We rent out complete assembly lines for LED lighting boards and keep them in repair ourselves. We need a pick and place machine for long boards, to stand between the paste printer and the reflow oven.

1. Volume and price: 100 machines a year, at about EUR 40,000 each.
2. Boards: 150 to 1,200 mm long, 100 to 350 mm wide, 0.6 to 4 mm thick, up to 5.7 kg loaded. Parts sit on the top face only. The outer 5 mm of both long edges is free.
3. Parts: up to 20 g and 15 mm tall, at any angle, within 0.1 mm. Rate: 6,000 an hour with parts about 60 mm apart.
4. Feeders: at least 18 of our electric tape feeders, side by side at 22 mm. Each has a keel 10 mm wide, 6 mm high and 200 mm long, with a round rear end 55 mm before the docking face, and two 10 mm pins 17 and 83 mm above its seat with a 10 x 40 mm plug between them. Its front hook pulls on a face 237 mm before the docking face, 20 to 28 mm below the seat. It presents parts 20 mm before the docking face and 130 mm above the seat. It needs 24 V and CAN.
5. Line: boards pass straight through at 900 mm, or at 940 to 965 mm to IPC-SMEMA-9851, with SMEMA signals both ways.
6. Space: 2.9 m along the line, 2.6 m across it with the operator's screen. Mass up to 1,500 kg.
7. Supplies: 380 V three-phase, 50 Hz, 16 A, 4 kW; air at 0.5 MPa through 10 mm tube.
8. Duty: 4,000 hours a year, in halls at 15 to 35 °C.
9. Safety: nobody can reach moving parts while they run, and opening a door stops them. A power cut must not leave a placing tool down on a board.
10. Repair: wear parts are changed on site with hand tools, without taking the machine out of the line.

**Design reasoning**

**What 6,000 parts an hour ask for**

The bank of feeders stands beside the lane, about 610 mm from its middle. At 2 m/s with 0.1 s of ramp, one crossing takes 0.61/2 + 0.1 = 0.41 s. I allow 0.45 s for picking and a camera look, and 0.35 s for each placement.

- One tool: 0.8 + 0.45 + 0.35 = 1.6 s a part, or 2,250 an hour.
- Four tools: 2.65 s for four, or 5,400 an hour.
- Eight tools: about 4.1 s for eight, or 7,000 an hour.

So the head gets eight nozzles. Their pitch is the feeders' 22 mm, so that eight neighbouring feeders can be picked at one stroke.

A carried 15 mm part must pass over a placed one on a 4 mm board: 15 + 15 + 4 = 34 mm. The tips therefore rise 40 mm above the belts.

**Move the board or move the beam**

| Choice | Taken | Rejected, and why |
|---|---|---|
| Motion along the line | Board on a servo table under a fixed beam | Moving beam: tube, rails, magnets and head come to about 105 kg, against 38 kg for table, conveyor and board. It also needs a drive at both ends. |
| Head drive | Linear motor, 260 N, 800 N peak | Ball screw of 25 mm lead: 2 m/s needs 4,800 rpm, twice its whirling speed. Toothed belt: adds stretch and a wear part. |
| Table drive | 25 x 25 mm ball screw | Second linear motor: costs more, and 0.8 m/s is enough here. |
| Base | Welded steel tube | Mineral casting: a slab 1.65 x 0.9 x 0.3 m weighs 1,070 kg. With the other 600 kg or so it breaks the mass limit. |
| Nozzle rotation | One motor for each pair | One each: 28 mm motors do not fit side by side at 22 mm. |

The moving board costs length: 1,200 mm of travel, 1,320 mm of conveyor and 15 mm at each end make 2,550 mm. The 2.9 m limit allows it. A covered tunnel encloses the table's path at each end.

**A beam that stays straight**

The beam is a 220 x 160 x 8 mm tube on two 140 mm columns. With the 21 kg head in the middle of 1,380 mm it sags 206 N × 1,380³ / (48 × 210,000 × 38.8 × 10⁶) = 0.0014 mm. Welding distorts it far more than that. The portal is therefore stress-relieved first, and its rail and magnet seats are milled and ground afterwards.

Pins locate rails, magnets, carriage and coil, because the coil has only 0.8 mm of air above and below the magnets. On the coil, the head and the portal's feet, one of the two pins is a diamond pin, so a small error in pitch does not jam them.

**What each axis needs and has**

- **Head:** 21 kg × 20 m/s² = 420 N, against 800 N peak. The two crossings ramp for 0.4 s, and seven 22 mm steps between nozzles for about 0.46 s. Over a 4.1 s cycle the root mean square load is then about 190 N, against 260 N rated.
- **Table:** 2.4 N m × 2π / 0.025 m gives about 600 N, or 540 N after losses. Table, board and screw act like some 70 kg, so a 60 mm step takes 2√(0.06/7.7) = 0.18 s. At 0.8 m/s the screw turns at 1,920 rpm, 80 % of its whirling speed of about 2,400 rpm. The drive is therefore set to go no faster.
- **Nozzle lift:** 0.16 N m on a 20-tooth pulley gives 25 N. The return spring takes up to 6.2 N. The 40 mm servos stand in two staggered rows, 44 mm apart in each.
- **Rotation:** a 0.06 N m stepper with an absolute encoder turns two nozzles at 1:1.
- **Runaway head:** ½ × 21 × 2² + 800 × 0.015 = 54 J, against a 59 J shock absorber at each end.

**Nozzles that rise by themselves**

A brake on each of eight spindles would add mass and cost. A compression spring round each spline shaft pushes with 3.5 N at the top, against about 1.7 N of weight. The slider holds a bearing and lip seal, and so serves as the vacuum swivel too.

**Holding a long, thin board**

Two edge belts run on rails with 4.5 mm ledges, inside the free 5 mm. A centre rail 0.1 mm below belt height carries the middle. Air cylinders press a stainless strip on each edge, and another works the stop. The last sensor looks up 91 mm before the stop, so it sees a 150 mm board.

Width is set by handwheel through two linked lead screws. A motor would be used only at changeover.

The table is a six-cell extrusion: 5,010 mm² × 1 m gives 13.5 kg, against 23.5 kg solid.

**Making 100 a year**

No press tools or castings pay at this volume. The shapes suit saws, lasers, brakes and three-axis mills.

| Pieces | Material | Process |
|---|---|---|
| Base, columns, beam | S235 | Sawn, drilled in jigs, welded |
| Rail and magnet seats | S235 | Sawn, welded, then milled and ground |
| Cabinet and tunnel covers | DC01, 1.5 mm | Laser-cut, folded or rolled, coated |
| Tunnel caps, clamp strips | Stainless 304 | Laser-cut, rolled or folded |
| Bed, board rails, head plates, feeder bank | Aluminium 6061 | Milled |
| Table | Aluminium 6063 | Extruded, faced, drilled |
| Sleeves, nozzle holders, drive pulleys | Stainless 303 | Turned |
| Panes; tunnel lids | Polycarbonate; acrylic | Routed; laser-cut |

Guides, screw, motors, drives, cameras, ejectors, valves and safety relay are bought.

**Lines that travel**

One drag chain lies on the beam, with separate cells for motor leads, air and signals. A second lies right of the bed. The table servo's leads leave on the left, clear of that chain's loop. Each vacuum tube has a loop for the nozzle's stroke.

**Assembly and access**

The base is welded and levelled, then the bed is set on peel shims. The conveyor is built on the bench, its table is added from below, and both are lowered onto the bed's carriages. Next come the portal, carriage and bench-built head, then the feeder bank, electrical trays, covers and window.

In the line, both ends are blocked. Access is through the front window, two sliding lids in the front tunnel, and 560 x 250 mm openings: one in each side wall and two in the rear wall.

**Check against the brief**

1. Price: not costed; parts and labour must be priced before release. Welded tube, cover sheets without press tools, shared rotation motors and hand-set width serve it.
2. Boards: length met, with 1,320 mm of rail and 1,200 mm of travel; thickness met, as the clamps take 0.5 to 5 mm. Width **missed** at 350 mm: the stop collars let the rails open to just that, and must move out by the board's tolerance and running play. Carrying 5.7 kg is to be tested; the belts should grip with 22 N against 7 N of drag.
3. Parts: height met, with 6 mm spare on a 4 mm board. Payload **missed**: the nozzle's 1.2 mm bore holds 1.13 mm² × 0.08 N/mm² = 0.09 N, against 0.2 N for 20 g. Heavy parts need a wider nozzle, sized for the head's ramp too. Rate and 0.1 mm accuracy are to be tested. Paired nozzles share a motor, so the second may have to turn again before it places.
4. Feeders: number met, with 20 places against 18. Slots and pin holes are drawn at the feeder's own 10 mm, so their clearances must be worked out. The feeders' draw must be asked, against 8.8 A at 24 V. The leftmost nozzle reaches only the first 15, and the head's camera sees only the first 12. The others are set from the pitch.
5. Line: met. The feet raise 900 mm to 965 mm, and there are two SMEMA sockets.
6. Space and mass: met, at 2.55 of 2.9 m, 2.30 of 2.6 m with the screen at its widest, and 1,250 of 1,500 kg.
7. Supplies: connections met, by a 16 A plug and a 10 mm fitting. The 4 kW draw is to be tested; it is 6.1 A a phase.
8. Duty and temperature: to be tested. The screw's rated life at 540 N is (16.6/0.54)³ = 29,000 million turns. From 15 to 35 °C it grows 1,200 × 0.0000115 × 20 = 0.28 mm over the travel, against 0.1 mm allowed; the control must correct this from each board's marks.
9. Safety: **missed** for reach. The feeder bay is open at the front between 612 and 1,000 mm, only 275 mm before the nozzles, and the tunnel mouths are open too. Before release, the feeders need a hinged hood that stops the machine when it is opened, and each mouth a screwed-on cover that closes the gap to the printer or the oven. The hood has to clear the feeders, their reels and the opening window, so its size must be worked out from the feeders' full outline. The covers' size must be worked out from the gap at each end and the mouth of the machine beyond it. The model still lacks the hood and these covers. The window and lids have stop switches. In the 55 ms of braking a hand goes 1,600 × 0.055 = 88 mm (ISO 13855), but the clamps run some 50 mm below the lids: these need locks that hold until the table stands. Spring lift after a power cut is to be tested against motor friction.
10. Repair: to be tested. The hexagon drive shaft runs through both edge belts and must be slid aside before either is changed.

design.py (build123d, millimetres) builds the pieces and their assembly, and ends with product, the parts list, where each made piece names the folder of its shop programs. Its other words: bodies: what moves as one, the first standing still; joins: how the copies of a body hold; joints: a tree, each at 0 in the pose drawn; stops: copies that meet at the end of a range; loops: pins that close a linkage; couples: gears, screws, belts and cables; springs: their two ends; cables: drawn only; order: each copy with the way it comes from, and how far; show: about six seconds of the product at work; yearly: how many are made in a year; spec: the ratings, loads, sizes and flows of such a product; drives: what moves each axis; tools: tool points with their payload. Part 1 of 6:

FILE: design.py
"""Long-board SMT pick and place machine: fixed beam, eight-nozzle head, conveyor on a servo table."""
import math
from collections import defaultdict
from functools import cache

from build123d import *


# ---------------------------------------------------------------- sizes
# Cabinet. Its front is y = 0 and its middle x = 0.
HALF_W, TOP, SKIRT = 825, 1550, 110
DEPTH = 900
SHEET, BEND_R, BROW_R = 1.5, 1.5, 40
WALL_X = HALF_W - SHEET
ROOF_Y, RETURN = 100, 25  # seam across the roof; flanges beside the window
DOOR_X, BAY_HALF, DOOR_GAP, DOOR_LOW = 52.5, 642.5, 2, 1000
PANE_W, PANE_H, PANE_Z, PANE_LAP, PANE_T = 1190, 434, 1265, 20, 5
PANE_STUD_IN, PANE_STUD_PITCH, PANE_HOLE, PANE_WASHER = 9, 280, 7, (12, 4.3, 1.6)  # studs behind the frame; wide holes and snug lock nuts let the pane grow
HINGE_Y, HINGE_Z, HINGE_PITCH, HINGE_HOLES = 99, 1556, 350, (30, 36)
DOOR_OPEN = 83  # the gas springs are then fully out
GRIP_L, GRIP_H, GRIP_T, GRIP_Z, GRIP_POST, GRIP_PITCH = 345, 30, 15, 1026, 25, 300
GRIP_POST_D, GRIP_R, RIB_T = 14, 2, 5
GRIP_PLATE = (500, 5, 15)
STRUT_TOP, STRUT_FOOT = (105, 1425), (115, 1200)  # (y, z) of the gas springs' pins
KEYPAD_X, KEYPAD_Z, BUTTON_PITCH, PANEL_HOLE = 765, 1347, 55, 22.5
BEZEL, LEGEND = (83, 214, 2), (47, 171, 1.5)
ISOLATOR_X, ISOLATOR_Z, ISOLATOR_BOX = 534, 359, (102, 154, 35)
LAMP_X, LAMP_Y, LAMP_D, LAMP_NECK, LAMP_TIER = 757, 175, 42, 150, 52
HATCH, HATCH_LAP, HATCH_Z = (560, 250), 25, 350  # service openings
FAN_XS, FAN_Z, FAN_HOLES = (-570, 520), 350, 105
SCREW_ZS = (142, 543)  # the two rows of cover screws
LEFT_STOP, RIGHT_STOP, TUNNEL_STOP = (72, 920), (420, 890), (250, 780)  # stop buttons: back from the cabinet's front or a tunnel's mouth, and height
LINE_SOCKET_XS, LINE_SOCKET_Z, LINE_CUTOUT, LINE_HOLES = (270, 340), 400, 31, 28.6  # IPC-SMEMA-9851 up and down the line, shell 17

# Tunnels. Both are centred on the lane, and end equally far from the nozzle line.
LANE_X, LINE_Y = -190, 275
TUNNEL_W, TUNNEL_TOP, CAP_SEAM, CAP_R = 590, 985, 935, 30
NOSE, PEDESTAL = 1275, 1113  # from the nozzle line
CHIN, CHIN_R = 565, 40
MOUTH, MOUTH_Z = (487, 203, 20), 825
NOSE_SCREW_XS, NOSE_SCREW_Z = (-258, -86, 86, 258), 973
INLET_Z, INLET_BOX = 271, (106, 106, 40)
VENT_YS, VENT_Z, VENT_SLOT, VENT_PITCH = (-615, -220), 342, (60, 6), (95, 45)
CAP_END, LID_YS, LID_WINDOW = 75, (-713, -186), (400, 456, 25)
LID, LID_ZS, LID_TRAVEL = (428, 484, 4), (977, 970), 434
TRACK_LAND, LID_MAGNET_U = 6, -207  # seat of a lid's switch, and its magnet
TRACK_STUD_U, TRACK_STUD_PITCH = -9, 320
TRACK_SECTION = [(-16, 0), (-16, -TRACK_LAND), (-2, -TRACK_LAND), (-2, -15.5), (10, -15.5), (10, -13.5), (0, -13.5), (0, -9), (10, -9), (10, -6.5), (0, -6.5), (0, -2), (10, -2), (10, 0)]
PULL_PITCH, PULL_W, PULL_H = 94, 22, 24

# Welded base
TUBE, TUBE_WALL, TUBE_R = 100, 5, 10
POST, POST_WALL, POST_R = 40, 5, 8
GRIND = 0.3  # taken off every ground seat
SEAT_STOCK = 5  # milled off the seats of the beam, once the welded portal is stress-relieved
DECK_Z, DECK_T = 610, 20
LOW_Z, HIGH_Z = SKIRT + TUBE / 2, DECK_Z - DECK_T - TUBE / 2
RAIL_YS = (SHEET + TUBE / 2, DEPTH - SHEET - TUBE / 2)
SIDE_X = WALL_X - TUBE / 2
INSIDE = TUNNEL_W / 2 - SHEET
STRINGER_XS = (LANE_X - INSIDE + TUBE / 2, LANE_X + INSIDE - TUBE / 2)
END_YS = (LINE_Y - PEDESTAL + RAIL_YS[0], LINE_Y + PEDESTAL - RAIL_YS[0])
SPINE_H, SPINE_U = 80, 120
EAVES = TOP - SHEET - POST
POST_X, POST_YS = WALL_X - POST / 2, (ROOF_Y + POST / 2, DEPTH - SHEET - POST / 2)
LUG, LUG_L, STOP_Z = 20, 90, 1030
WINDOW_SWITCH_Y, WINDOW_MAGNET = 59, (26, 1044)  # the switch stands clear of a slammed window; (y, z) of its magnet on the right rib
LUG_U = BAY_HALF + SHEET - LUG
DECK_HOLES, DECK_HOLE_D = ((55, 190), (200, 720), (300, 305), (680, 305), (-680, 305), (-440, 715)), 76
SCREEN_XS, SCREEN_Y, SCREEN_H = (105, 765), 372, 350
PARTITION_FOOT, NOZZLE_GATE = (20, 30, 340), (50, 915)  # the foot's width and ends; width and sill of the notch that the nozzles pass
SHIM = 2  # bed and portal are levelled on peel shims, so the pads stay as welded
FOOT_D, FOOT_H, FOOT_STUD, FOOT_PLATE, FOOT_PLATE_T = 108, 52, 140, 80, 25
FEET = [(x, y) for y in RAIL_YS for x in (-702, STRINGER_XS[1], 702)] + [(LANE_X + u, y) for y in END_YS for u in (-238, 238)]

# Guides: rail width, height, waist, hole, counterbore, its depth; block top, gap, width, length, hole pitches
GUIDE_25 = (23, 22, 16.6, 7, 11, 9, 40, 5.5, 48, 58, (35, 35))
GUIDE_20 = (20, 17.5, 14.6, 6, 9.5, 8.5, 30, 4.6, 44, 77.5, (36, 32))
GUIDE_9 = (9, 6.5, 7.4, 3.5, 6, 3.5, 10, 2, 20, 28.9, (10, 15))
RAIL_PITCH = 60

# Y axis. u is measured across from the middle of the lane.
BED_L, BED_W, BED_Z, BED_T = 2330, 360, 708, 20
BED_TOP = BED_Z + BED_T
BED_WALL, BED_WALL_H, BED_END = 25, 80, (48, 10)
BED_U = BED_W / 2 - BED_WALL
WALL_SEAT, WALL_STEP = 2, 3  # each wall stands in a rebate of the plate, with its step against the shoulder
WALL_Z = BED_TOP - WALL_SEAT
BED_DOWEL, BED_DOWEL_U = (6, 16), 46
BED_WAYS = ((85, 190), (-85, 706))  # (u, y) of the cable ways; the servo's lies on the side away from the drag chain
PAD_YS, PAD_W = [LINE_Y + 360 * k for k in range(-3, 4)], 80
SCREW_Z, SCREW_LEAD, SCREW_L = 770, 25, 1323
AXIS_H = SCREW_Z - BED_TOP
TAIL_Y, SUPPORT = -888, (112, 30, 67)  # front face and size of the screw's supports
SHOULDER_Y = TAIL_Y + SUPPORT[1] + SCREW_L
NIP = 0.3  # the thrust bearings stand proud of their housing, so that the cover clamps them
HOUSING_Y, SERVO_Y, SERVO_PLATE_T = SHOULDER_Y - 6 - NIP, SHOULDER_Y + 122, 15
THRUST_SPACER, Y_PILOT = (26, 20.1, 15), 70.04
BUFFER = 20
# Each end of X and Y has a shock absorber of 59 J. A runaway at full speed and thrust brings 54 J on X and 45 J on Y
SHOCK_D, SHOCK_PITCH, SHOCK_L, SHOCK_STROKE, SHOCK_NUT, SHOCK_U = 20, 1.5, 73, 15, (26, 6), 51
OVERRUN, FREE_RUN, SENSOR_EYE, HOME = 2, 3, 18, 80  # past the end of travel a limit sensor trips, and then the shock absorber is met
RUN_OUT = FREE_RUN + SHOCK_STROKE
Y_TRAVEL, TABLE_Y = 1200, -280
TABLE_L, TABLE_W, TABLE_T, TABLE_Z = 1000, 290, 30, 813
TABLE_TOP = TABLE_Z + TABLE_T
TABLE_CELLS, WEB_US = ((6, 54), (66, 101), (114, 134)), (60, 107.5, 139.5)
CELL_H, CELL_R = 18, 2
BLOCK_WS, HANGER_T, HANGER_LOW = (-460, 0, 460), 15, 746
NUT_BRACKET = (140, 45, 75)
NUT_Y = TABLE_Y - TABLE_L / 2 + NUT_BRACKET[1]

# Conveyor. w is measured along from the middle of the table
PASS_Z = 900  # usual line height; the feet wind out to the 940 to 965 of IPC-SMEMA-9851
FIXED_U, BOARD_W, BOARD_RANGE = 175, 300, (100, 350)
MOVING_U = FIXED_U - BOARD_W
BEARER_W, BEARER_T, BEARER_AT = 80, 12, 280
SIDE_T, SIDE_LOW, SIDE_TOP, SIDE_ENDS = 10, TABLE_TOP + BEARER_T, 905, (-660, 660)
LEDGE, LEDGE_H, LEDGE_ENDS, WEAR_T = 4.5, 6, (-625, 625), 0.5
FLARE = (3, 10)  # lead-in at the rails' ends, IPC-SMEMA-9851
CENTRE_RAIL, CENTRE_LOW, CENTRE_TOP, CENTRE_RAMP, CENTRE_BORE = (8, 1240), 858, PASS_Z - 0.1, (40, 10), 10.03  # carries the middle of the board
CENTRE_U, CENTRE_PARK, GUIDE_COLLAR = FIXED_U - BOARD_W / 2, 115, (20, 8)
ROLLER_D, ROLLER_Z, IDLER_W, DRIVE_W = 20, 889, -640, 640
TAKE_UP = 8  # the idler slides in a slot; each edge belt is set to 25 N
DRIVE_PULLEY = [(21.5, -6.5), (21.5, -5), (ROLLER_D, -5), (ROLLER_D, -0.5), (14, -0.5), (14, 5), (11.99, 5), (11.99, 12.5), (11, 13)]  # (diameter, z)
CIRCLIP_GROOVE = (11.5, SIDE_T, 1.1)  # DIN 471, 12 x 1, just outside the rail
CROSS_Z, GUIDE_D, GUIDE_AT, LEAD_AT, WIDTH_LEAD = 867, 10, 265, 295, 2
OUTER_U, OUTER_T, OUTER_H = -215, 15, 25
LEAD_L = FIXED_U - OUTER_U - OUTER_T - 2.1
WIDTH_IDLER, ECCENTRIC = (30, 22.5), 1.5  # from the front lead screw; the bush is turned to tension the belt
CYLINDER, CYLINDER_Z, CYLINDER_AT, CYLINDER_STROKE, CYLINDER_HOLES = (20, 32, 36), 865, 380, 10, (22, 14)
STRIP_L, STRIP_T, STRIP_Z, CLAMP_LIFT, CYLINDER_BORE = 1160, 2, 917, 8, 16  # for boards 0.5 to 5 thick
GATE_W, GATE_Z, GATE_SPACER = 603, 854, 25
BOARD_SENSOR_WS = (-420, 180, 490)  # entry, slow, arrived: the last sees the shortest board at the stop
BELT_MOTOR_U, BELT_MOTOR_W, DRIVE_TEETH, MOTOR_SLIDE = 210, 560, 36, 3
HEX, HEX_BORE, HEX_L, HEX_COLLAR = 8, 8.1, 410, (16, 6)

# X axis
BEAM_L, BEAM_H, BEAM_D, BEAM_WALL, BEAM_R, BEAM_Z = 1560, 220, 160, 8, 12, 1082
X_RAIL_DZ, X_RAIL_L, X_MID, X_TRAVEL, HEAD_X = 90, 1380, 75, 1050, -25
SEAT_Y, SEAT_W, SEAT_T = 430, 40, 35 - GRIND
BEAM_Y = SEAT_Y + SEAT_T
TRACK_L, TRACK_H, TRACK_D, TRACKS, TRACK_SEAT = 320, 16, 45, 4, (30, 10 - GRIND)
TRACK_Y = BEAM_Y - TRACK_SEAT[1]
COLUMN_X, COLUMN, SOLE, SOLE_DOWEL = 690, 140, (180, 320, 20), 10
SOLE_Z, SOLE_PLAY, SOLE_PIN_L, SOLE_PIN_Y = DECK_Z + SOLE[2], 0.03, 40, -135
X_STOP, X_STOP_Z, X_SHOCK_Y = (40, 45, 48), 1041, BEAM_Y - 28
STRIKER, STRIKER_Z = (230, 45, 35), 1016  # a yoke round the coil takes the blow to the carriage
X_SHOCK_U = (X_TRAVEL + STRIKER[0]) / 2 + RUN_OUT
X_STOP_U = X_SHOCK_U + 2
DATUM_PIN, PIN_PROUD = (5, 12), 4  # pins set the height of rails, magnets, carriage and coil, and so the air gap
DIAMOND_PLAY, DIAMOND_LAND, DIAMOND_RELIEF = 0.05, 1, 0.8  # head of a diamond pin: under size across its lands, a land, share of its size across the reliefs
COIL = (200, 54, 100)
CHAIN_H, CHAIN_R, CHAIN_LINK, CHAIN_PAD, CHAIN_BAND = 25, 100, 46, 8, 4
X_CHAIN_CELLS, Y_CHAIN_CELLS = ((-62.5, -14), (-12, 8), (10, 62.5)), ((-29, 29),)  # between dividers: motors, air and signals
X_CHAIN_FIXED, X_CHAIN_LOOP, X_CHAIN_U, X_CHAIN_Y = 15, -470, -85, 545
Y_CHAIN_X, Y_CHAIN_LOOP, CHAIN_ARM = 55, 330, (148, 66, 3)

# Head. u is measured from its middle, v back from the nozzle line.
NOZZLES, PITCH, Z_LIFT, Z_RESERVE = 8, 22, 40, 3  # the tips rise above the belts, and reach below them
Z_TRAVEL = Z_LIFT + Z_RESERVE
SPINDLE_US = [(k - (NOZZLES - 1) / 2) * PITCH for k in range(NOZZLES)]
TIP_Z = PASS_Z + Z_LIFT
CARRIAGE, CARRIAGE_V, X_BLOCK_U = (300, 12, 240), 113, 85
BACK_T, CHEEK_U, CHEEK_T, CHEEK_V, HEAD_TOP = 10, 120, 10, -55, 1345
BACK_V = CARRIAGE_V - BACK_T
Z_PLATE_V, Z_PLATE_T, Z_PILOT, HEAD_DOWEL = 32, 8, 30.04, 8
HEAD_PIN_L, HEAD_PIN_PROUD = 20, 9
BLOCK_Z, BLOCK_H, BLOCK_LEDGE = 1009, 24, (-19, 5)
BLOCK_TOP = BLOCK_Z + BLOCK_H
BLOCK_LIP, BEARING_SPACER, INNER_SPACER = 1.5, (18.8, 16.8, BLOCK_H - 10), (12.5, 10.1, BLOCK_H - 10)
SLEEVE_D, SLEEVE_L, CUP_D, CUP_L, SPLINE_NUT = 9.99, 31, 16, 26, (12, 21)  # the sleeve ends in its pulley's hub; the bore above is the spring's pocket
SLEEVE = [(CUP_D, -CUP_L), (CUP_D, -2), (12.5, -2), (12.5, 0), (SLEEVE_D, 0), (SLEEVE_D, SLEEVE_L - 0.4), (SLEEVE_D - 0.8, SLEEVE_L)]
SLEEVE_BORE, CUP_BORE = 6.5, SPLINE_NUT[0] + 0.04
SPLINE_D, SPLINE_Z, SPLINE_L = 6, 968, 158
HOLDER_Z, HOLDER_D, HOLDER_L, HOLDER_NOSE, NOZZLE_SHANK = 956, 14, 24, (10, 10), (5, 9)
HOLDER = [(HOLDER_NOSE[0], 0), (HOLDER_NOSE[0], HOLDER_NOSE[1]), (HOLDER_D, HOLDER_NOSE[1] + 2), (HOLDER_D, HOLDER_L)]
HOLDER_SEAT, HOLDER_BORE = HOLDER_Z + HOLDER_L - SPLINE_Z, SPLINE_D + 0.02
SPRING = {"wire": 0.6, "outer": 9.5, "active_coils": 30, "free_length": 127, "fitted_length": 71}  # 3.5 to 6.2 N, guided on the spline shaft
SPRING_Z = BLOCK_Z + SLEEVE_L
COLLAR_Z = SPRING_Z + SPRING["fitted_length"]
SLIDER_Z, SLIDER_W, SLIDER_ARM, SLIDER_FOOT, SLIDER_H, TAIL_V = COLLAR_Z + 6, 21, 22, 48, 137, (10, 14)
SLIDER_NOSE, SLIDER_PORT, SEAL_D, SWIVEL_SEAT = 10, 14, 10, 12.99
Z_BLOCK_Z, Z_RAIL_L, Z_IDLER_Z, Z_MOTOR_ZS = 1150, 80, 1184, (1274, 1319)
Z_TEETH, R_TEETH, BELT_PITCH, PULLEY_L, PULLEY_MID = 20, 24, 2, 16, 11.5
BELT_LAND, BELT_BACK, BELT_W = 0.25, 0.6, 6  # a 2 mm belt's faces, inside and outside its pitch line
Z_BELT_V, IDLER_SLOT = Z_PLATE_V - 1 - PULLEY_MID, (8, 4.2)
R_BELT_L, R_SLIDE = 144, 2  # each motor slides in slots to tension its belt
R_MOTOR_US = [(a + b) / 2 for a, b in zip(SPINDLE_US[::2], SPINDLE_US[1::2])]
R_MOTOR_V = -math.sqrt((R_BELT_L - R_TEETH * BELT_PITCH - PITCH) ** 2 - PITCH ** 2) / 2
MANIFOLD_V, MANIFOLD, EJECTOR, EJECTOR_Z = -20, (240, 15, 90), (20, 35, 115), 1220
CREST_V, CREST_T = 20, 4
CREST_TOP = BEAM_Z + BEAM_H / 2 + 2 * CHAIN_R + CHAIN_H + CHAIN_PAD

# Circuit boards: length, width, and the pitches of their fixing holes
PCB_T, PCB_HOLE = 1.6, 3.2
DRIVER_PCB, DRIVER_HOLES = (100, 64), (90, 54)
SENSOR_PCB, SENSOR_HOLES, SENSOR_Z = (230, 30), (218, 0), 1200
FEEDER_PCB, FEEDER_HOLES = (450, 70), (132, 60)
DRIVER_PLUGS = {"port 1": (-30, -24), "port 2": (-10, -24), "port 3": (10, -24), "port 4": (30, -24), "bus in": (-30, 25), "bus out": (15, 25), "inputs": (44, 0)}
SENSOR_PLUG, FEEDER_PLUGS = (92, 0), {"supply": (-132, 0), "bus": (-110, 0)}
IO_PCB, IO_HOLES = (150, 76), (140, 66)
IO_PLUGS = {"table valves": (-28, -30), "lamp": (4, -30), "bus in": (-30, 25), "bus out": (15, 25), "table inputs": (68, 10), "panel inputs": (68, -16)}

# Feeder bank
SLOTS, BANK_X, BANK_W, BANK_YS, BANK_Z, BANK_T = 20, 422, 484, (40, 310), 770, 20
SLOT_W, SLOT_DEPTH, SLOT_L = 10, 6, 200
UPRIGHT_H, UPRIGHT_T, PORT, PORT_Z, PIN_PITCH = 98, 15, (10, 40), 50, 66  # a feeder docks on the upright, and is picked 20 before it at the height of the belts
LATCH_RAIL, LATCH_IN = (SLOTS * PITCH, 12, 8), 6  # under the front edge; a feeder's hook locks behind it
TAPE_WAY, CHUTE_Z, CHUTE_R = (SLOTS * PITCH - 4, 26, 8), 678, 50  # spent tape drops through the base and slides out at the front
STRAP, STRAP_HOLES = (20, 44, 3), (10, 24)
LEG_T, LEG_FOOT, LEG_L = 20, (45, 18), 220
CAMERA_X, CAMERA_Z, STAND_T, STAND_XS, REJECT_U, REJECT_W, TRAY_Z = 161, 800, 5, (-17, 35), 43, 24, 866  # the stand faces backward

# Console, measured from its pivot
PIVOT, CONSOLE_TURN, BRACKET, BRACKET_Z = (870, 235), -20, (75, 50, 100), 915
ARM, ARM_Z, PIVOT_BORE, BRACKET_R = (500, 50, 30), 1018, 16, 3
PIVOT_SINK = 35  # the shoulder stands this deep in the bracket, and so carries the arm's moment
ARM_TAIL, CONSOLE_SWING, CONSOLE_PIN, CONSOLE_PIN_AT = 22, 48, (8, 20), 20  # the tail of the arm swings between two pins
SHELF, SHELF_AT, SHELF_T = (535, 285, 20), (286, -30), 3
SHELF_Z = ARM_Z + ARM[2] + SHELF_T
SCREEN, SCREEN_Z = (535, 326), 224

# Electrical trays, and what stands on them: place and size
TRAY, TRAY_T = (810, 680), 4
TRAY_TOP = SKIRT + TUBE + TRAY_T
UNITS = {
    "Mains filter": ([(-635, 700)], (150, 60, 55)),
    "X drive": ([(-430, 720)], (170, 70, 180)),
    "Y drive": ([(-430, 620)], (170, 60, 160)),
    "Z drive": ([(-430, 520), (-430, 440)], (170, 45, 130)),
    "Stepper drive": ([(-430, 360)], (170, 45, 110)),
    "Motor supply": ([(-170, 645)], (178, 278, 64)),
    "Logic supply": ([(-170, 440), (-170, 315)], (215, 115, 30)),
    "Computer": ([(535, 560)], (330, 380, 177)),
}
DIN_AT, DIN_L = (-680, 385), 460
DIN_UNITS = {"Breaker": ([210], (80, 54, 70)), "Contactor": ([262, 310], (78, 45, 85)), "Safety relay": ([348], (100, 23, 110)),
             "Mains terminals": ([412], (50, 100, 45)), "Signal terminals": ([515], (50, 100, 45)), "Control breaker": ([577], (80, 18, 70))}
IO_AT, AIR_AT = (-480, 220), (660, 200)  # within reach of the service openings
STUD_FLANGE = 2

# Screws: pitch, clearance hole, head diameter, key
METRIC = {2.5: (0.45, 2.9, 4.5, 2), 3: (0.5, 3.4, 5.5, 2.5), 4: (0.7, 4.5, 7, 3), 5: (0.8, 5.5, 8.5, 4), 6: (1, 6.6, 10, 5),
          8: (1.25, 9, 13, 6), 10: (1.5, 11, 16, 8), 12: (1.75, 13.5, 18, 10)}
# Bearings: bore, inner ring, outside, width
BEARINGS = {"686": (6, 8.2, 13, 5), "6800": (10, 12.9, 19, 5), "6801": (12, 14.9, 21, 5), "6004": (20, 27, 42, 12)}
TIGHT = 0.02  # taken off the seat of a pressed ring or dowel

# ---------------------------------------------------------------- layout
X, Y, Z = Vector(1, 0, 0), Vector(0, 1, 0), Vector(0, 0, 1)
BOTH = (-1, 1)
AT, BODY, THREADS = defaultdict(list), {}, defaultdict(list)


def facing(point, way, x=None):
    """A place whose z points along way."""
    return Location(Plane(point, x_dir=x or (Y if way.X else X), z_dir=way))


def place(piece, places, body="frame"):
    """Adds copies of a piece to one body, or each to its own, and gives their names."""
    names = [f"{piece}-{len(AT[piece]) + k + 1}" for k in range(len(places))]
    AT[piece] += places
    for k, name in enumerate(names):
        BODY[name] = body if isinstance(body, str) else body[k * len(body) // len(names)]
    return names


class Screws:
    """Like screws whose heads bear at points and face way. They run free for grip; the rest is in a tapped hole.
    All on the head, the table and their guides are set with medium thread lock."""
    kinds = {}

    def __init__(self, head, d, length, way, grip, points, body="frame"):
        self.d, self.length, self.grip, self.points = d, length, grip, [Vector(p) for p in points]
        ways = way if isinstance(way, list) else [way]
        self.ways = [ways[k * len(ways) // len(points)] for k in range(len(points))]
        piece = f"{head} screw M{d}x{length}"
        Screws.kinds[piece] = (head, d, length)
        self.copies = place(piece, [facing(p, w, Z if abs(w.Z) < 0.5 else X) for p, w in zip(self.points, self.ways)], body)


def corners(a, b):
    """The corners of a hole pattern a x b about its middle."""
    return sorted({(i * a / 2, j * b / 2) for i in BOTH for j in BOTH})


def row(count, pitch, middle=0):
    return [middle + (k - (count - 1) / 2) * pitch for k in range(count)]


def on_table(u, w, z):
    return Vector(LANE_X + u, TABLE_Y + w, z)


def on_head(u, v, z):
    return Vector(HEAD_X + u, LINE_Y + v, z)


HALF_TURN = Rot(0, 0, 180)
SIDES, ENDS = [-X, X], [-Y, Y]
TUNNELS = [Pos(LANE_X, LINE_Y, 0), Pos(LANE_X, LINE_Y, 0) * HALF_TURN]

# Base
CROSS_RAILS = [(-SIDE_X, LOW_Z), (SIDE_X, LOW_Z), (0, LOW_Z), (-SIDE_X, HIGH_Z), (SIDE_X, HIGH_Z), (LANE_X, HIGH_Z), (BANK_X, HIGH_Z)]
place("Sill", [Pos(0, y, LOW_Z) for y in RAIL_YS])
place("Top rail", [Pos(0, y, HIGH_Z) for y in RAIL_YS])
place("Cross rail", [Pos(x, DEPTH / 2, z) for x, z in CROSS_RAILS])
place("Front stringer", [Pos(x, (END_YS[0] + RAIL_YS[0]) / 2, z) for z in (LOW_Z, HIGH_Z) for x in STRINGER_XS])
place("Rear stringer", [Pos(x, (END_YS[1] + RAIL_YS[1]) / 2, z) for z in (LOW_Z, HIGH_Z) for x in STRINGER_XS])
place("End rail", [Pos(LANE_X, y, z) for z in (LOW_Z, HIGH_Z) for y in END_YS])
place("Leg", [Pos(x, y, (LOW_Z + HIGH_Z) / 2) for x, y in FEET])
place("Foot plate", [Pos(x, y, SKIRT - FOOT_PLATE_T) for x, y in FEET])
place("Foot", [Pos(x, y, 0) for x, y in FEET])
place("Foot nut", [Pos(x, y, SKIRT - FOOT_PLATE_T - 10) for x, y in FEET])
place("Deck", [Pos(0, DEPTH / 2, DECK_Z - DECK_T)])
place("Deck grommet", [Pos(x, y, DECK_Z - DECK_T) for x, y in DECK_HOLES])
place("Packer", [Pos(LANE_X, y, DECK_Z - DECK_T) for y in END_YS])
place("Spine", [Pos(LANE_X + s * SPINE_U, LINE_Y, DECK_Z + SPINE_H / 2) for s in BOTH])
place("Bed pad", [Pos(LANE_X, y, DECK_Z + SPINE_H) for y in PAD_YS])
POSTS = [(s * POST_X, y) for y in POST_YS for s in BOTH] + [(DOOR_X + s * (LUG_U + LUG + POST / 2), POST_YS[0]) for s in BOTH]
place("Post", [Pos(x, y, (DECK_Z + EAVES) / 2) for x, y in POSTS])
place("Console post", [Pos(POST_X, PIVOT[1], (DECK_Z + EAVES) / 2)])
place("Roof rail", [Pos(0, y, EAVES + POST / 2) for y in POST_YS])
place("Roof tie", [Pos(s * POST_X, sum(POST_YS) / 2, EAVES + POST / 2) for s in BOTH])
place("Door lug", [Pos(DOOR_X + s * (LUG_U + LUG / 2), ROOF_Y + POST - LUG_L, z) for z in (STOP_Z, STRUT_FOOT[1]) for s in BOTH])
place("Tunnel post", [Pos(LANE_X + s * (INSIDE - 5), y, DECK_Z) for y in (SHEET + 15, DEPTH - SHEET - 15) for s in BOTH])

# Y axis
Y_RAIL_YS = row(38, RAIL_PITCH, LINE_Y)
Y_BLOCKS = [facing(on_table(s * BED_U, w, SCREW_Z), X * -s) for s in BOTH for w in BLOCK_WS]
place("Bed plate", [Pos(LANE_X, LINE_Y, BED_Z)])
place("Bed wall", [t * Pos(-BED_U, 0, WALL_Z) for t in TUNNELS])
place("Bed end", [Pos(LANE_X + s * (BED_W - BED_END[0]) / 2, LINE_Y + e * (BED_L - BED_END[1]) / 2, BED_TOP) * Rot(0, 0, 90 + 90 * s) for e in BOTH for s in BOTH])
place("Y rail", [facing((LANE_X + s * BED_U, LINE_Y, SCREW_Z), X * -s) for s in BOTH])
place("Y block", Y_BLOCKS, "table")
place("Y block ends", Y_BLOCKS, "table")
place("Hanger", [Pos(on_table(s * WEB_US[1], w, HANGER_LOW)) for s in BOTH for w in BLOCK_WS], "table")
place("Table", [Pos(on_table(0, 0, TABLE_Z))], "table")
place("Nut bracket", [Pos(LANE_X, NUT_Y - NUT_BRACKET[1], SCREW_Z)], "table")
place("Ball nut", [facing((LANE_X, NUT_Y, SCREW_Z), -Y)], "table")
place("Ball screw", [facing((LANE_X, SHOULDER_Y, SCREW_Z), -Y)], "y screw")
place("Tail support", [Pos(LANE_X, TAIL_Y, BED_TOP)])
place("Tail bearing outer", [facing((LANE_X, SHOULDER_Y - SCREW_L, SCREW_Z), -Y)])
place("Tail bearing inner", AT["Tail bearing outer"], "y screw")
place("Thrust housing", [Pos(LANE_X, HOUSING_Y, BED_TOP)])
place("Thrust bearing outer", [facing((LANE_X, SHOULDER_Y + d, SCREW_Z), Y) for d in (0, 12)])
place("Thrust bearing inner", AT["Thrust bearing outer"], "y screw")
place("Thrust cover", [facing((LANE_X, SHOULDER_Y + 24, SCREW_Z), Y)])
place("Thrust spacer", AT["Thrust cover"], "y screw")
place("Bearing nut", [facing((LANE_X, SHOULDER_Y + 39, SCREW_Z), Y)], "y screw")
place("Y coupling", [facing((LANE_X, SHOULDER_Y + 56, SCREW_Z), Y)], "y screw")
place("Servo plate", [Pos(LANE_X, SERVO_Y - SERVO_PLATE_T, BED_TOP)])
place("Y servo", [facing((LANE_X, SERVO_Y, SCREW_Z), -Y, -X)])
place("Y servo rotor", AT["Y servo"], "y screw")
place("Bed dowel", [Pos(LANE_X + s * BED_DOWEL_U, y, BED_TOP - BED_DOWEL[1] / 2) for y in (TAIL_Y + SUPPORT[1] / 2, HOUSING_Y + SUPPORT[1] / 2, SERVO_Y - SERVO_PLATE_T / 2) for s in BOTH])
Y_FIRST = LINE_Y - (Y_TRAVEL + TABLE_L) / 2  # the nut bracket's front face at the end of travel
Y_ROOM = (Y_FIRST - TAIL_Y - SUPPORT[1], HOUSING_Y - Y_FIRST - Y_TRAVEL - NUT_BRACKET[1])  # from the nut bracket to each support, at that end of travel
place("Shock nut", [facing((LANE_X + e * SHOCK_U, NUT_Y + (e - 1) * NUT_BRACKET[1] / 2, SCREW_Z), Y * e, Z) for e in BOTH], "table")
place("Shock absorber", [at * Pos(0, 0, room - RUN_OUT) for at, room in zip(AT["Shock nut"], Y_ROOM)], "table")
Y_SENSOR_YS = [Y_FIRST + trip - SENSOR_EYE for trip in (-OVERRUN, HOME, Y_TRAVEL + NUT_BRACKET[1] + OVERRUN)]
place("Limit sensor", [Pos(LANE_X + 66, y, BED_TOP) * Rot(0, 0, 90) for y in Y_SENSOR_YS])
BED_BOLTS = Screws("Cap", 8, 110, Z, WALL_Z + BED_WALL_H - 4 - BED_Z + SHIM, [(LANE_X + s * (BED_U + BED_WALL / 2), y, WALL_Z + BED_WALL_H - 4) for s in BOTH for y in PAD_YS])
place("Bed shim", [Pos(p.X, p.Y, BED_Z - SHIM) for p in BED_BOLTS.points])
BED_END_SCREWS = Screws("Cap", 8, 25, ENDS, BED_END[1], [(LANE_X + s * (BED_U + BED_WALL / 2), LINE_Y + e * BED_L / 2, SCREW_Z) for e in BOTH for s in BOTH])
Y_RAIL_SCREWS = Screws("Cap", 6, 25, [X, -X], 13, [(LANE_X + s * (BED_U - 13), y, SCREW_Z) for s in BOTH for y in Y_RAIL_YS])
HANGER_SCREWS = Screws("Cap", 6, 22, [X, -X], HANGER_T, [on_table(s * (WEB_US[1] - HANGER_T / 2), w + a, SCREW_Z + b) for s in BOTH for w in BLOCK_WS for a, b in corners(*GUIDE_25[10])], "table")
TABLE_SCREWS = Screws("Cap", 6, 40, Z, TABLE_T, [on_table(s * WEB_US[1], w + a, TABLE_TOP) for s in BOTH for w in BLOCK_WS for a in (-20, 20)]
                      + [(LANE_X + a, NUT_Y - NUT_BRACKET[1] / 2 + b, TABLE_TOP) for a, b in corners(2 * WEB_US[0], 24)], "table")
NUT_HOLES = [(30 * math.cos(math.radians(a)), 30 * math.sin(math.radians(a))) for a in (30, 150, 210, 330)]
NUT_SCREWS = Screws("Cap", 6, 25, Y, 12, [(LANE_X + a, NUT_Y + 12, SCREW_Z + b) for a, b in NUT_HOLES], "table")
SUPPORT_BOLTS = Screws("Cap", 8, 80, Z, SUPPORT[2], [(LANE_X + s * 34, y + SUPPORT[1] / 2, BED_TOP + SUPPORT[2]) for y in (TAIL_Y, HOUSING_Y) for s in BOTH])
COVER_SCREWS = Screws("Cap", 4, 16, Y, 8 + NIP, [(LANE_X + a, SHOULDER_Y + 32, SCREW_Z + b) for a, b in corners(44, 36)])
SERVO_PLATE_BOLTS = Screws("Cap", 8, 45, Z, 32, [(LANE_X + s * 58, SERVO_Y - SERVO_PLATE_T / 2, BED_TOP + 32) for s in BOTH])
SERVO_SCREWS = Screws("Cap", 5, 20, Y, 10, [(LANE_X + a, SERVO_Y + 10, SCREW_Z + b) for a, b in corners(90 / math.sqrt(2), 90 / math.sqrt(2))])

# Conveyor
RAILS = ["moving rail", "table"]
FACES = [(MOVING_U, -1), (FIXED_U, 1)]  # each board rail's inner face, and the way out from it
LEADS = ["front lead screw", "rear lead screw"]
place("Bearer", [Pos(on_table(0, s * BEARER_AT, TABLE_TOP)) for s in BOTH], "table")
place("Outer post", [Pos(on_table(OUTER_U, s * BEARER_AT, SIDE_LOW)) * Rot(0, 0, 90 - 90 * s) * Pos(s * OUTER_T / 2, 0, 0) for s in BOTH], "table")
place("Fixed rail", [Pos(on_table(FIXED_U, 0, SIDE_LOW))], "table")
place("Moving rail", [Pos(on_table(MOVING_U, 0, SIDE_LOW))], "moving rail")
place("Width guide", [facing(on_table(OUTER_U, s * GUIDE_AT, CROSS_Z), X) for s in BOTH], "table")
place("Guide bush", [facing(on_table(MOVING_U - SIDE_T, s * GUIDE_AT, CROSS_Z), X) for s in BOTH], "moving rail")
place("Guide collar", [facing(on_table(u, s * GUIDE_AT, CROSS_Z), way, Z) for u, way in ((FIXED_U - BOARD_RANGE[1] - SIDE_T - 1, -X), (CENTRE_PARK, X)) for s in BOTH], "table")
place("Centre rail", [Pos(on_table(CENTRE_U, 0, CENTRE_LOW))], "centre rail")
place("Lead screw", [facing(on_table(OUTER_U + OUTER_T + 1, s * LEAD_AT, CROSS_Z), X) for s in BOTH], LEADS)
place("Lead nut", [facing(on_table(MOVING_U - SIDE_T, s * LEAD_AT, CROSS_Z), X) for s in BOTH], "moving rail")
place("Lead bush", [facing(on_table(u, s * LEAD_AT, CROSS_Z), way) for u, way in ((OUTER_U + OUTER_T, -X), (FIXED_U, X)) for s in BOTH], "table")
place("Width pulley", [facing(on_table(FIXED_U + SIDE_T + 1, s * LEAD_AT, CROSS_Z), X, Z) for s in BOTH], LEADS)
place("Width belt", [facing(on_table(FIXED_U + SIDE_T + 1 + PULLEY_MID, -LEAD_AT, CROSS_Z), X)], "table")
place("Width idler bush", [facing(on_table(FIXED_U + SIDE_T, WIDTH_IDLER[0] - LEAD_AT, CROSS_Z + WIDTH_IDLER[1]), X)], "table")
place("Width idler", AT["Width idler bush"], "width idler")
place("Width knob", [facing(on_table(OUTER_U - 2, -LEAD_AT, CROSS_Z), -X, Z)], LEADS[0])
place("Belt idler stud", [facing(on_table(u, IDLER_W, ROLLER_Z), X * -s) for u, s in FACES], RAILS)
place("Belt idler", AT["Belt idler stud"], ["moving idler", "fixed idler"])
place("Belt idler nut", [facing(on_table(u + s * SIDE_T, IDLER_W, ROLLER_Z), X * s) for u, s in FACES], RAILS)
place("Wear strip", [Pos(on_table(u - s * LEDGE / 2, 0, PASS_Z - 1 - WEAR_T)) for u, s in FACES], RAILS)
place("Drive bearing outer", [facing(on_table(u + s * SIDE_T, DRIVE_W, ROLLER_Z), X * -s) for u, s in FACES], RAILS)
place("Drive bearing inner", AT["Drive bearing outer"], ["sliding pulley", "belt shaft"])
place("Drive pulley", [facing(on_table(u, DRIVE_W, ROLLER_Z), X * s) for u, s in FACES], ["sliding pulley", "belt shaft"])
place("Pulley circlip", [at * Pos(0, 0, SIDE_T + 0.05) for at in AT["Drive pulley"]], ["sliding pulley", "belt shaft"])
place("Edge belt", [facing(on_table(u - s * 2.7, IDLER_W, ROLLER_Z), X) for u, s in FACES], RAILS)
OUTBOARD_U = FIXED_U + DRIVE_PULLEY[-1][1]
place("Hex shaft", [facing(on_table(OUTBOARD_U + PULLEY_L, DRIVE_W, ROLLER_Z), -X)], "belt shaft")
place("Hex collar", [facing(on_table(FIXED_U + DRIVE_PULLEY[0][1], DRIVE_W, ROLLER_Z), -X)], "belt shaft")
place("Shaft pulley", [facing(on_table(OUTBOARD_U, DRIVE_W, ROLLER_Z), X, Z)], "belt shaft")
place("Motor pulley", [facing(on_table(OUTBOARD_U, BELT_MOTOR_W, ROLLER_Z), X, Z)], "belt rotor")
place("Motor belt", [facing(on_table(OUTBOARD_U + PULLEY_MID, BELT_MOTOR_W, ROLLER_Z), X)], "table")
place("Belt motor bracket", [Pos(on_table(FIXED_U + SIDE_T, BELT_MOTOR_W, ROLLER_Z))], "table")
place("Belt motor", [facing(on_table(BELT_MOTOR_U, BELT_MOTOR_W, ROLLER_Z), -X)], "table")
place("Belt motor rotor", [facing(AT["Belt motor"][0].position, -X, Z)], "belt rotor")
CLAMPS = [on_table(u + s * (SIDE_T + CYLINDER[0] / 2), e * CYLINDER_AT, CYLINDER_Z) for u, s in FACES for e in BOTH]
GATE = on_table(FIXED_U - GATE_SPACER - CYLINDER[0] / 2, GATE_W, GATE_Z)
place("Air cylinder", [Pos(p) for p in CLAMPS + [GATE]], ["moving rail"] * 2 + ["table"] * 3)
place("Cylinder rod", AT["Air cylinder"], ["moving clamp"] * 2 + ["fixed clamp"] * 2 + ["board stop"])
place("Clamp strip", [Pos(on_table(u, 0, STRIP_Z)) * Rot(0, 0, 90 - 90 * s) for u, s in FACES], ["moving clamp", "fixed clamp"])
place("Stop spacer", [Pos(on_table(FIXED_U - GATE_SPACER / 2, GATE_W, GATE_Z + CYLINDER_HOLES[1]))], "table")
place("Board sensor", [Pos(on_table(WEB_US[2], w, TABLE_TOP)) * Rot(0, 0, 90) for w in BOARD_SENSOR_WS], "table")
place("Table valves", [Pos(on_table(WEB_US[2], -90, TABLE_TOP)) * Rot(0, 0, 90)], "table")
place("Table junction box", [Pos(on_table(WEB_US[2], -190, TABLE_TOP)) * Rot(0, 0, 90)], "table")
place("Chain arm", [Pos(on_table(WEB_US[2], 0, TABLE_TOP))], "table")
place("Y chain", [facing((Y_CHAIN_X, Y_CHAIN_LOOP, DECK_Z), Z, Y)])
place("Y chain run", AT["Y chain"], "table")
BEARER_SCREWS = Screws("Cap", 5, 16, Z, 6, [on_table(a, s * BEARER_AT + b, TABLE_TOP + 6) for s in BOTH for a, b in corners(2 * WEB_US[0], 60)], "table")
FIXED_RAIL_SCREWS = Screws("Cap", 5, 20, -Z, BEARER_T, [on_table(FIXED_U + SIDE_T / 2, s * BEARER_AT + b, TABLE_TOP) for s in BOTH for b in (-32, 32)], "table")
OUTER_POST_SCREWS = Screws("Cap", 5, 35, Z, OUTER_H, [on_table(OUTER_U + OUTER_T / 2, s * BEARER_AT + b, SIDE_LOW + OUTER_H) for s in BOTH for b in (-32, 32)], "table")
GUIDE_SET_SCREWS = Screws("Set", 4, 8, Z, 0, [on_table(OUTER_U + OUTER_T / 2, s * GUIDE_AT, SIDE_LOW + OUTER_H) for s in BOTH], "table")
LEAD_NUT_SCREWS = Screws("Cap", 3, 10, -X, 4, [on_table(MOVING_U - SIDE_T - 4, s * LEAD_AT + b, CROSS_Z) for s in BOTH for b in (-13, 13)], "moving rail")
WIDTH_SET_SCREWS = Screws("Set", 3, 4, Z, 0, [(at * Pos(8, 0, 3.5)).position for at in AT["Width pulley"] + AT["Width knob"]], LEADS + LEADS[:1])
WIDTH_IDLER_SCREW = Screws("Cap", 4, 25, X, 18, [(AT["Width idler bush"][0] * Pos(ECCENTRIC, 0, 18)).position], "table")
CENTRE_SET_SCREWS = Screws("Set", 4, 8, Z, 0, [on_table(CENTRE_U, s * GUIDE_AT, CROSS_Z + GUIDE_D / 2 + 8) for s in BOTH], "centre rail")
DRIVE_SET_SCREWS = Screws("Set", 3, 4, Z, 0, [(AT[name][0] * Pos(flat + 4, 0, 3.5)).position for name, flat in (("Shaft pulley", HEX / 2), ("Motor pulley", 2))], ["belt shaft", "belt rotor"])
CYLINDER_SCREWS = Screws("Cap", 4, 25, SIDES, 17, [p + (s * 7, b, CYLINDER_HOLES[1]) for p, s in zip(CLAMPS, (-1, -1, 1, 1)) for b in row(2, CYLINDER_HOLES[0])], RAILS)
GATE_SCREWS = Screws("Cap", 4, 50, -X, 17 + GATE_SPACER, [GATE + (-7, b, CYLINDER_HOLES[1]) for b in row(2, CYLINDER_HOLES[0])], "table")
STRIP_SCREWS = Screws("Button", 4, 8, Z, STRIP_T, [(p.X, p.Y, STRIP_Z + STRIP_T) for p in CLAMPS], ["moving clamp", "fixed clamp"])
BELT_BRACKET_SCREWS = Screws("Cap", 4, 25, X, 18, [on_table(FIXED_U + SIDE_T + 18, BELT_MOTOR_W - 37, ROLLER_Z + b) for b in (-14, -2)], "table")
BELT_MOTOR_SCREWS = Screws("Cap", 3, 8, -X, 5, [on_table(BELT_MOTOR_U - 5, BELT_MOTOR_W + a, ROLLER_Z + b) for a, b in corners(31, 31)], "table")
BOARD_SENSOR_SCREWS = Screws("Cap", 3, 10, Z, 5, [at.position + (0, 0, 5) for at in AT["Board sensor"]], "table")
TABLE_UNIT_SCREWS = Screws("Cap", 4, 10, Z, 3, [on_table(WEB_US[2], w, TABLE_TOP + 3) for w in (-230, -150, -130, -50, -12, 12)], "table")
Y_CHAIN_TOP_SCREWS = Screws("Button", 4, 10, Z, 3, [(Y_CHAIN_X + a, TABLE_Y, TABLE_TOP + 3) for a in (-18, 18)], "table")
Y_CHAIN_FOOT_SCREWS = Screws("Cap", 4, 10, Z, 3, [(Y_CHAIN_X + a, LINE_Y - 25, DECK_Z + 3) for a in (-22, 22)])

# X axis
X_SEAT_ZS = [BEAM_Z + s * X_RAIL_DZ for s in BOTH]
COLUMN_Y, SCALE_Z = BEAM_Y + BEAM_D / 2, X_SEAT_ZS[1] + SEAT_W / 2 - GRIND
place("Column pad", [Pos(s * COLUMN_X, COLUMN_Y, DECK_Z) for s in BOTH])
place("Sole plate", [Pos(s * COLUMN_X, COLUMN_Y, SOLE_Z) for s in BOTH])
place("Column", [Pos(s * COLUMN_X, COLUMN_Y, (SOLE_Z + SOLE[2] + BEAM_Z - BEAM_H / 2) / 2) for s in BOTH])
place("Beam", [Pos(0, COLUMN_Y, BEAM_Z)])
place("Rail seat", [Pos(X_MID, SEAT_Y, z) for z in X_SEAT_ZS])
place("Magnet seat", [Pos(X_MID, TRACK_Y, BEAM_Z)])
place("Sole dowel", [Pos(-COLUMN_X, COLUMN_Y + SOLE_PIN_Y, DECK_Z)])
place("Diamond pin", [Pos(COLUMN_X, COLUMN_Y + SOLE_PIN_Y, DECK_Z)])
place("X rail", [facing((X_MID, SEAT_Y, z), -Y) for z in X_SEAT_ZS])
place("X block", [facing((HEAD_X + s * X_BLOCK_U, SEAT_Y, z), -Y) for z in X_SEAT_ZS for s in BOTH], "head")
place("Magnet track", [Pos(x, TRACK_Y - TRACK_D, BEAM_Z) for x in row(TRACKS, TRACK_L, X_MID)])
place("X coil", [Pos(on_head(0, CARRIAGE_V + CARRIAGE[1], BEAM_Z))], "head")
place("Striker", [Pos(on_head(0, CARRIAGE_V + CARRIAGE[1], STRIKER_Z))], "head")
place("X stop", [Pos(X_MID + s * (X_STOP_U + X_STOP[0] / 2), BEAM_Y - X_STOP[1], X_STOP_Z) for s in BOTH])
place("Shock absorber", [facing((X_MID + s * X_SHOCK_U, X_SHOCK_Y, X_STOP_Z), X * -s) for s in BOTH])
place("Shock nut", [facing((X_MID + s * (X_STOP_U + X_STOP[0]), X_SHOCK_Y, X_STOP_Z), X * s) for s in BOTH])
place("Rail pin", [facing((x, SEAT_Y - PIN_PROUD, z - (GUIDE_20[0] + DATUM_PIN[0]) / 2), Y) for z in X_SEAT_ZS for x in row(6, 4 * RAIL_PITCH, X_MID + RAIL_PITCH / 2)])
place("Track pin", [facing((x + s * 1.5 * TRACK_L / 5, TRACK_Y - PIN_PROUD, BEAM_Z), Y) for x in row(TRACKS, TRACK_L, X_MID) for s in BOTH])
COIL_PINS, X_BLOCK_PINS = ([facing(on_head(s * X_BLOCK_U, CARRIAGE_V + CARRIAGE[1] + PIN_PROUD, z), -Y) for s in BOTH] for z in (BEAM_Z, X_SEAT_ZS[1] + (GUIDE_20[8] + DATUM_PIN[0]) / 2))
place("Carriage pin", COIL_PINS[:1] + X_BLOCK_PINS, "head")
place("Carriage diamond pin", COIL_PINS[1:], "head")
X_TRIP = (X_TRAVEL + COIL[0]) / 2 + OVERRUN
place("Limit sensor", [facing((X_MID + trip - SENSOR_EYE, BEAM_Y, BEAM_Z + 35), -Y) for trip in (-X_TRIP, HOME - X_TRIP, X_TRIP)])
place("Scale tape", [Pos(X_MID, SEAT_Y + 12, SCALE_Z)])

place("Read head", [Pos(on_head(0, CARRIAGE_V + CARRIAGE[1], SCALE_Z + 1))], "head")
place("Carriage plate", [Pos(on_head(0, CARRIAGE_V, BEAM_Z + 6))], "head")
place("X chain", [facing((X_CHAIN_LOOP, X_CHAIN_Y, BEAM_Z + BEAM_H / 2), Z, -X)])
place("X chain run", AT["X chain"], "head")
SOLE_BOLTS = Screws("Cap", 12, 35, Z, SOLE[2] + SHIM, [(s * COLUMN_X + a, COLUMN_Y + b, SOLE_Z + SOLE[2]) for s in BOTH for a, b in corners(130, 270)])
place("Sole shim", [Pos(p.X, p.Y, SOLE_Z - SHIM) for p in SOLE_BOLTS.points])
X_RAIL_SCREWS = Screws("Cap", 5, 20, -Y, 9, [(x, SEAT_Y - 9, z) for z in X_SEAT_ZS for x in row(X_RAIL_L // RAIL_PITCH, RAIL_PITCH, X_MID)])
TRACK_SCREWS = Screws("Cap", 5, 45, -Y, 39, [(x, TRACK_Y - 39, BEAM_Z) for x in row(5 * TRACKS, TRACK_L / 5, X_MID)])
X_STOP_SCREWS = Screws("Cap", 6, 55, -Y, X_STOP[1], [at.position + (a, 0, b) for at in AT["X stop"] for a, b in corners(24, 34)])
LIMIT_SCREWS = Screws("Cap", 3, 10, [Z, -Y], 5, [(at * Pos(0, 0, 5)).position for at in AT["Limit sensor"]])
X_BLOCK_SCREWS = Screws("Cap", 5, 12, -Y, 6.5, [on_head(s * X_BLOCK_U + a, CARRIAGE_V + 5.5, z + b) for z in X_SEAT_ZS for s in BOTH for a, b in corners(*GUIDE_20[10])], "head")
COIL_SCREWS = Screws("Cap", 5, 16, -Y, 6.5, [on_head(u, CARRIAGE_V + 5.5, BEAM_Z + b) for u in row(3, 70) for b in (-32, 32)], "head")
STRIKER_SCREWS = Screws("Cap", 5, 16, -Y, 6.5, [on_head(u, CARRIAGE_V + 5.5, STRIKER_Z + 7.5) for u in row(6, 40)], "head")
READ_HEAD_SCREWS = Screws("Cap", 3, 14, -Y, 8, [AT["Read head"][0].position + (a, -8, 6) for a in (-10, 10)], "head")
X_CHAIN_FOOT_SCREWS = Screws("Cap", 4, 10, Z, 3, [(X_CHAIN_FIXED + 25, X_CHAIN_Y + b, BEAM_Z + BEAM_H / 2 + 3) for b in (-45, 45)])

# Head
EACH = range(1, NOZZLES + 1)
PAIRS = range(1, len(R_MOTOR_US) + 1)
SLIDERS, SPINDLES, SLEEVES = ([f"{name} {k}" for k in EACH] for name in ("slider", "spindle", "sleeve"))
Z_ROTORS, Z_IDLERS, R_ROTORS = [f"z rotor {k}" for k in EACH], [f"z idler {k}" for k in EACH], [f"r rotor {k}" for k in PAIRS]
Z_MOTORS = [on_head(u, Z_PLATE_V + Z_PLATE_T, Z_MOTOR_ZS[k % 2]) for k, u in enumerate(SPINDLE_US)]
Z_RADIUS, R_RADIUS, DRIVE_RADIUS = (teeth * BELT_PITCH / (2 * math.pi) for teeth in (Z_TEETH, R_TEETH, DRIVE_TEETH))


def spindles(z, v=0, way=Z, x=-Y):
    return [facing(on_head(u, v, z), way, x) for u in SPINDLE_US]


place("Head back", [Pos(on_head(0, BACK_V, BEAM_Z + 6))], "head")
HEAD_PINS = [facing(on_head(s * 141, CARRIAGE_V - HEAD_PIN_PROUD, BEAM_Z + 60), Y) for s in BOTH]
place("Head dowel", HEAD_PINS[:1], "head")
place("Head diamond pin", HEAD_PINS[1:], "head")
place("Head cheek", [Pos(on_head(s * (CHEEK_U + CHEEK_T / 2), 0, BLOCK_Z)) for s in BOTH], "head")
place("Z plate", [Pos(on_head(0, Z_PLATE_V, BLOCK_Z))], "head")
place("Spindle block", [Pos(on_head(0, 0, BLOCK_Z))], "head")
place("Sleeve bearing outer", spindles(BLOCK_Z) + spindles(BLOCK_TOP - 5), "head")
place("Sleeve bearing inner", AT["Sleeve bearing outer"], SLEEVES * 2)
place("Bearing spacer", spindles(BLOCK_Z + 5), "head")
place("Inner spacer", AT["Bearing spacer"], SLEEVES)
place("Spline sleeve", spindles(BLOCK_Z), SLEEVES)
place("Spline nut", spindles(BLOCK_Z - CUP_L), SLEEVES)
place("Spindle pulley", spindles(BLOCK_TOP), SLEEVES)
place("Spline shaft", spindles(SPLINE_Z), SPINDLES)
place("Nozzle holder", spindles(HOLDER_Z), SPINDLES)
place("Nozzle", spindles(HOLDER_Z), SPINDLES)
place("Return spring", spindles(SPRING_Z), SPINDLES)
place("Spring collar", spindles(COLLAR_Z), SPINDLES)
place("Swivel bearing outer", spindles(SLIDER_Z), SLIDERS)
place("Swivel bearing inner", spindles(SLIDER_Z), SPINDLES)
place("Swivel seal", spindles(SLIDER_Z + 5.5), SLIDERS)
place("Slider", spindles(SLIDER_Z, x=X), SLIDERS)
place("Vacuum fitting", spindles(SLIDER_Z + SLIDER_PORT, -SLIDER_NOSE, -Y, X), SLIDERS)
place("Slider magnet", spindles(SENSOR_Z, TAIL_V[0], Y, X), SLIDERS)
place("Z rail", spindles(Z_BLOCK_Z - Z_TRAVEL / 2, Z_PLATE_V, -Y, Z), "head")
place("Z block", spindles(Z_BLOCK_Z, Z_PLATE_V, -Y, Z), SLIDERS)
place("Belt clamp", spindles(SLIDER_Z + SLIDER_H - 8, TAIL_V[1], x=X), SLIDERS)
place("Z servo", [facing(p, -Y) for p in Z_MOTORS], "head")
place("Z servo rotor", AT["Z servo"], Z_ROTORS)
place("Z pulley", [facing(p - (0, Z_PLATE_T + 1, 0), -Y, Z) for p in Z_MOTORS], Z_ROTORS)
place("Z idler stud", spindles(Z_IDLER_Z, Z_PLATE_V, -Y, X), "head")
place("Z idler nut", spindles(Z_IDLER_Z, Z_PLATE_V + Z_PLATE_T, Y, X), "head")
place("Z idler", AT["Z idler stud"], Z_IDLERS)
place("Short Z belt", spindles(Z_IDLER_Z, Z_BELT_V, -Y, Z)[::2], "head")
place("Long Z belt", spindles(Z_IDLER_Z, Z_BELT_V, -Y, Z)[1::2], "head")
place("R motor", [Pos(on_head(u, R_MOTOR_V, BLOCK_TOP - BLOCK_LEDGE[1])) for u in R_MOTOR_US], "head")
place("R motor rotor", AT["R motor"], R_ROTORS)
place("R pulley", [facing(on_head(u, R_MOTOR_V, BLOCK_TOP), Z, -Y) for u in R_MOTOR_US], R_ROTORS)
place("R belt", [Pos(on_head(u, 0, BLOCK_TOP + PULLEY_MID)) for u in R_MOTOR_US], "head")
place("Manifold", [Pos(on_head(0, MANIFOLD_V, EJECTOR_Z + EJECTOR[2] - MANIFOLD[2] / 2))], "head")
place("Ejector", spindles(EJECTOR_Z, MANIFOLD_V - EJECTOR[1], x=X), "head")
place("Mark camera", [Pos(on_head(-CHEEK_U - CHEEK_T - 15, 0, 1060))], "head")
place("Head crest", [Pos(on_head(0, CREST_V, HEAD_TOP))], "head")
place("Head junction box", [facing(on_head(u, CREST_V + CREST_T, HEAD_TOP + 42), Y) for u in (-66, 66)], "head")
place("Driver board", [facing(on_head(u, CREST_V - 8, HEAD_TOP + 42), -Y) for u in (-55, 55)], "head")
place("Sensor board", [facing(on_head(0, Z_PLATE_V - 25, SENSOR_Z), -Y)], "head")
HEAD_SCREWS = Screws("Cap", 6, 20, -Y, BACK_T, [on_head(s * 141, BACK_V, BEAM_Z + b) for s in BOTH for b in (-100, 20, 110)], "head")
BACK_SCREWS = Screws("Cap", 5, 16, Y, 4.5, [on_head(s * (CHEEK_U + CHEEK_T / 2), BACK_V + 4.5, z) for s in BOTH for z in (1030, 1110, 1190)], "head")
CHEEK_SCREWS = Screws("Cap", 4, 20, SIDES, CHEEK_T, [on_head(s * (CHEEK_U + CHEEK_T), v, z) for s in BOTH for v, z in (
    (-8, 1021), (20, 1021), (36, 1100), (36, 1230), (36, 1325), (-12.5, 1260), (-12.5, 1320))], "head")
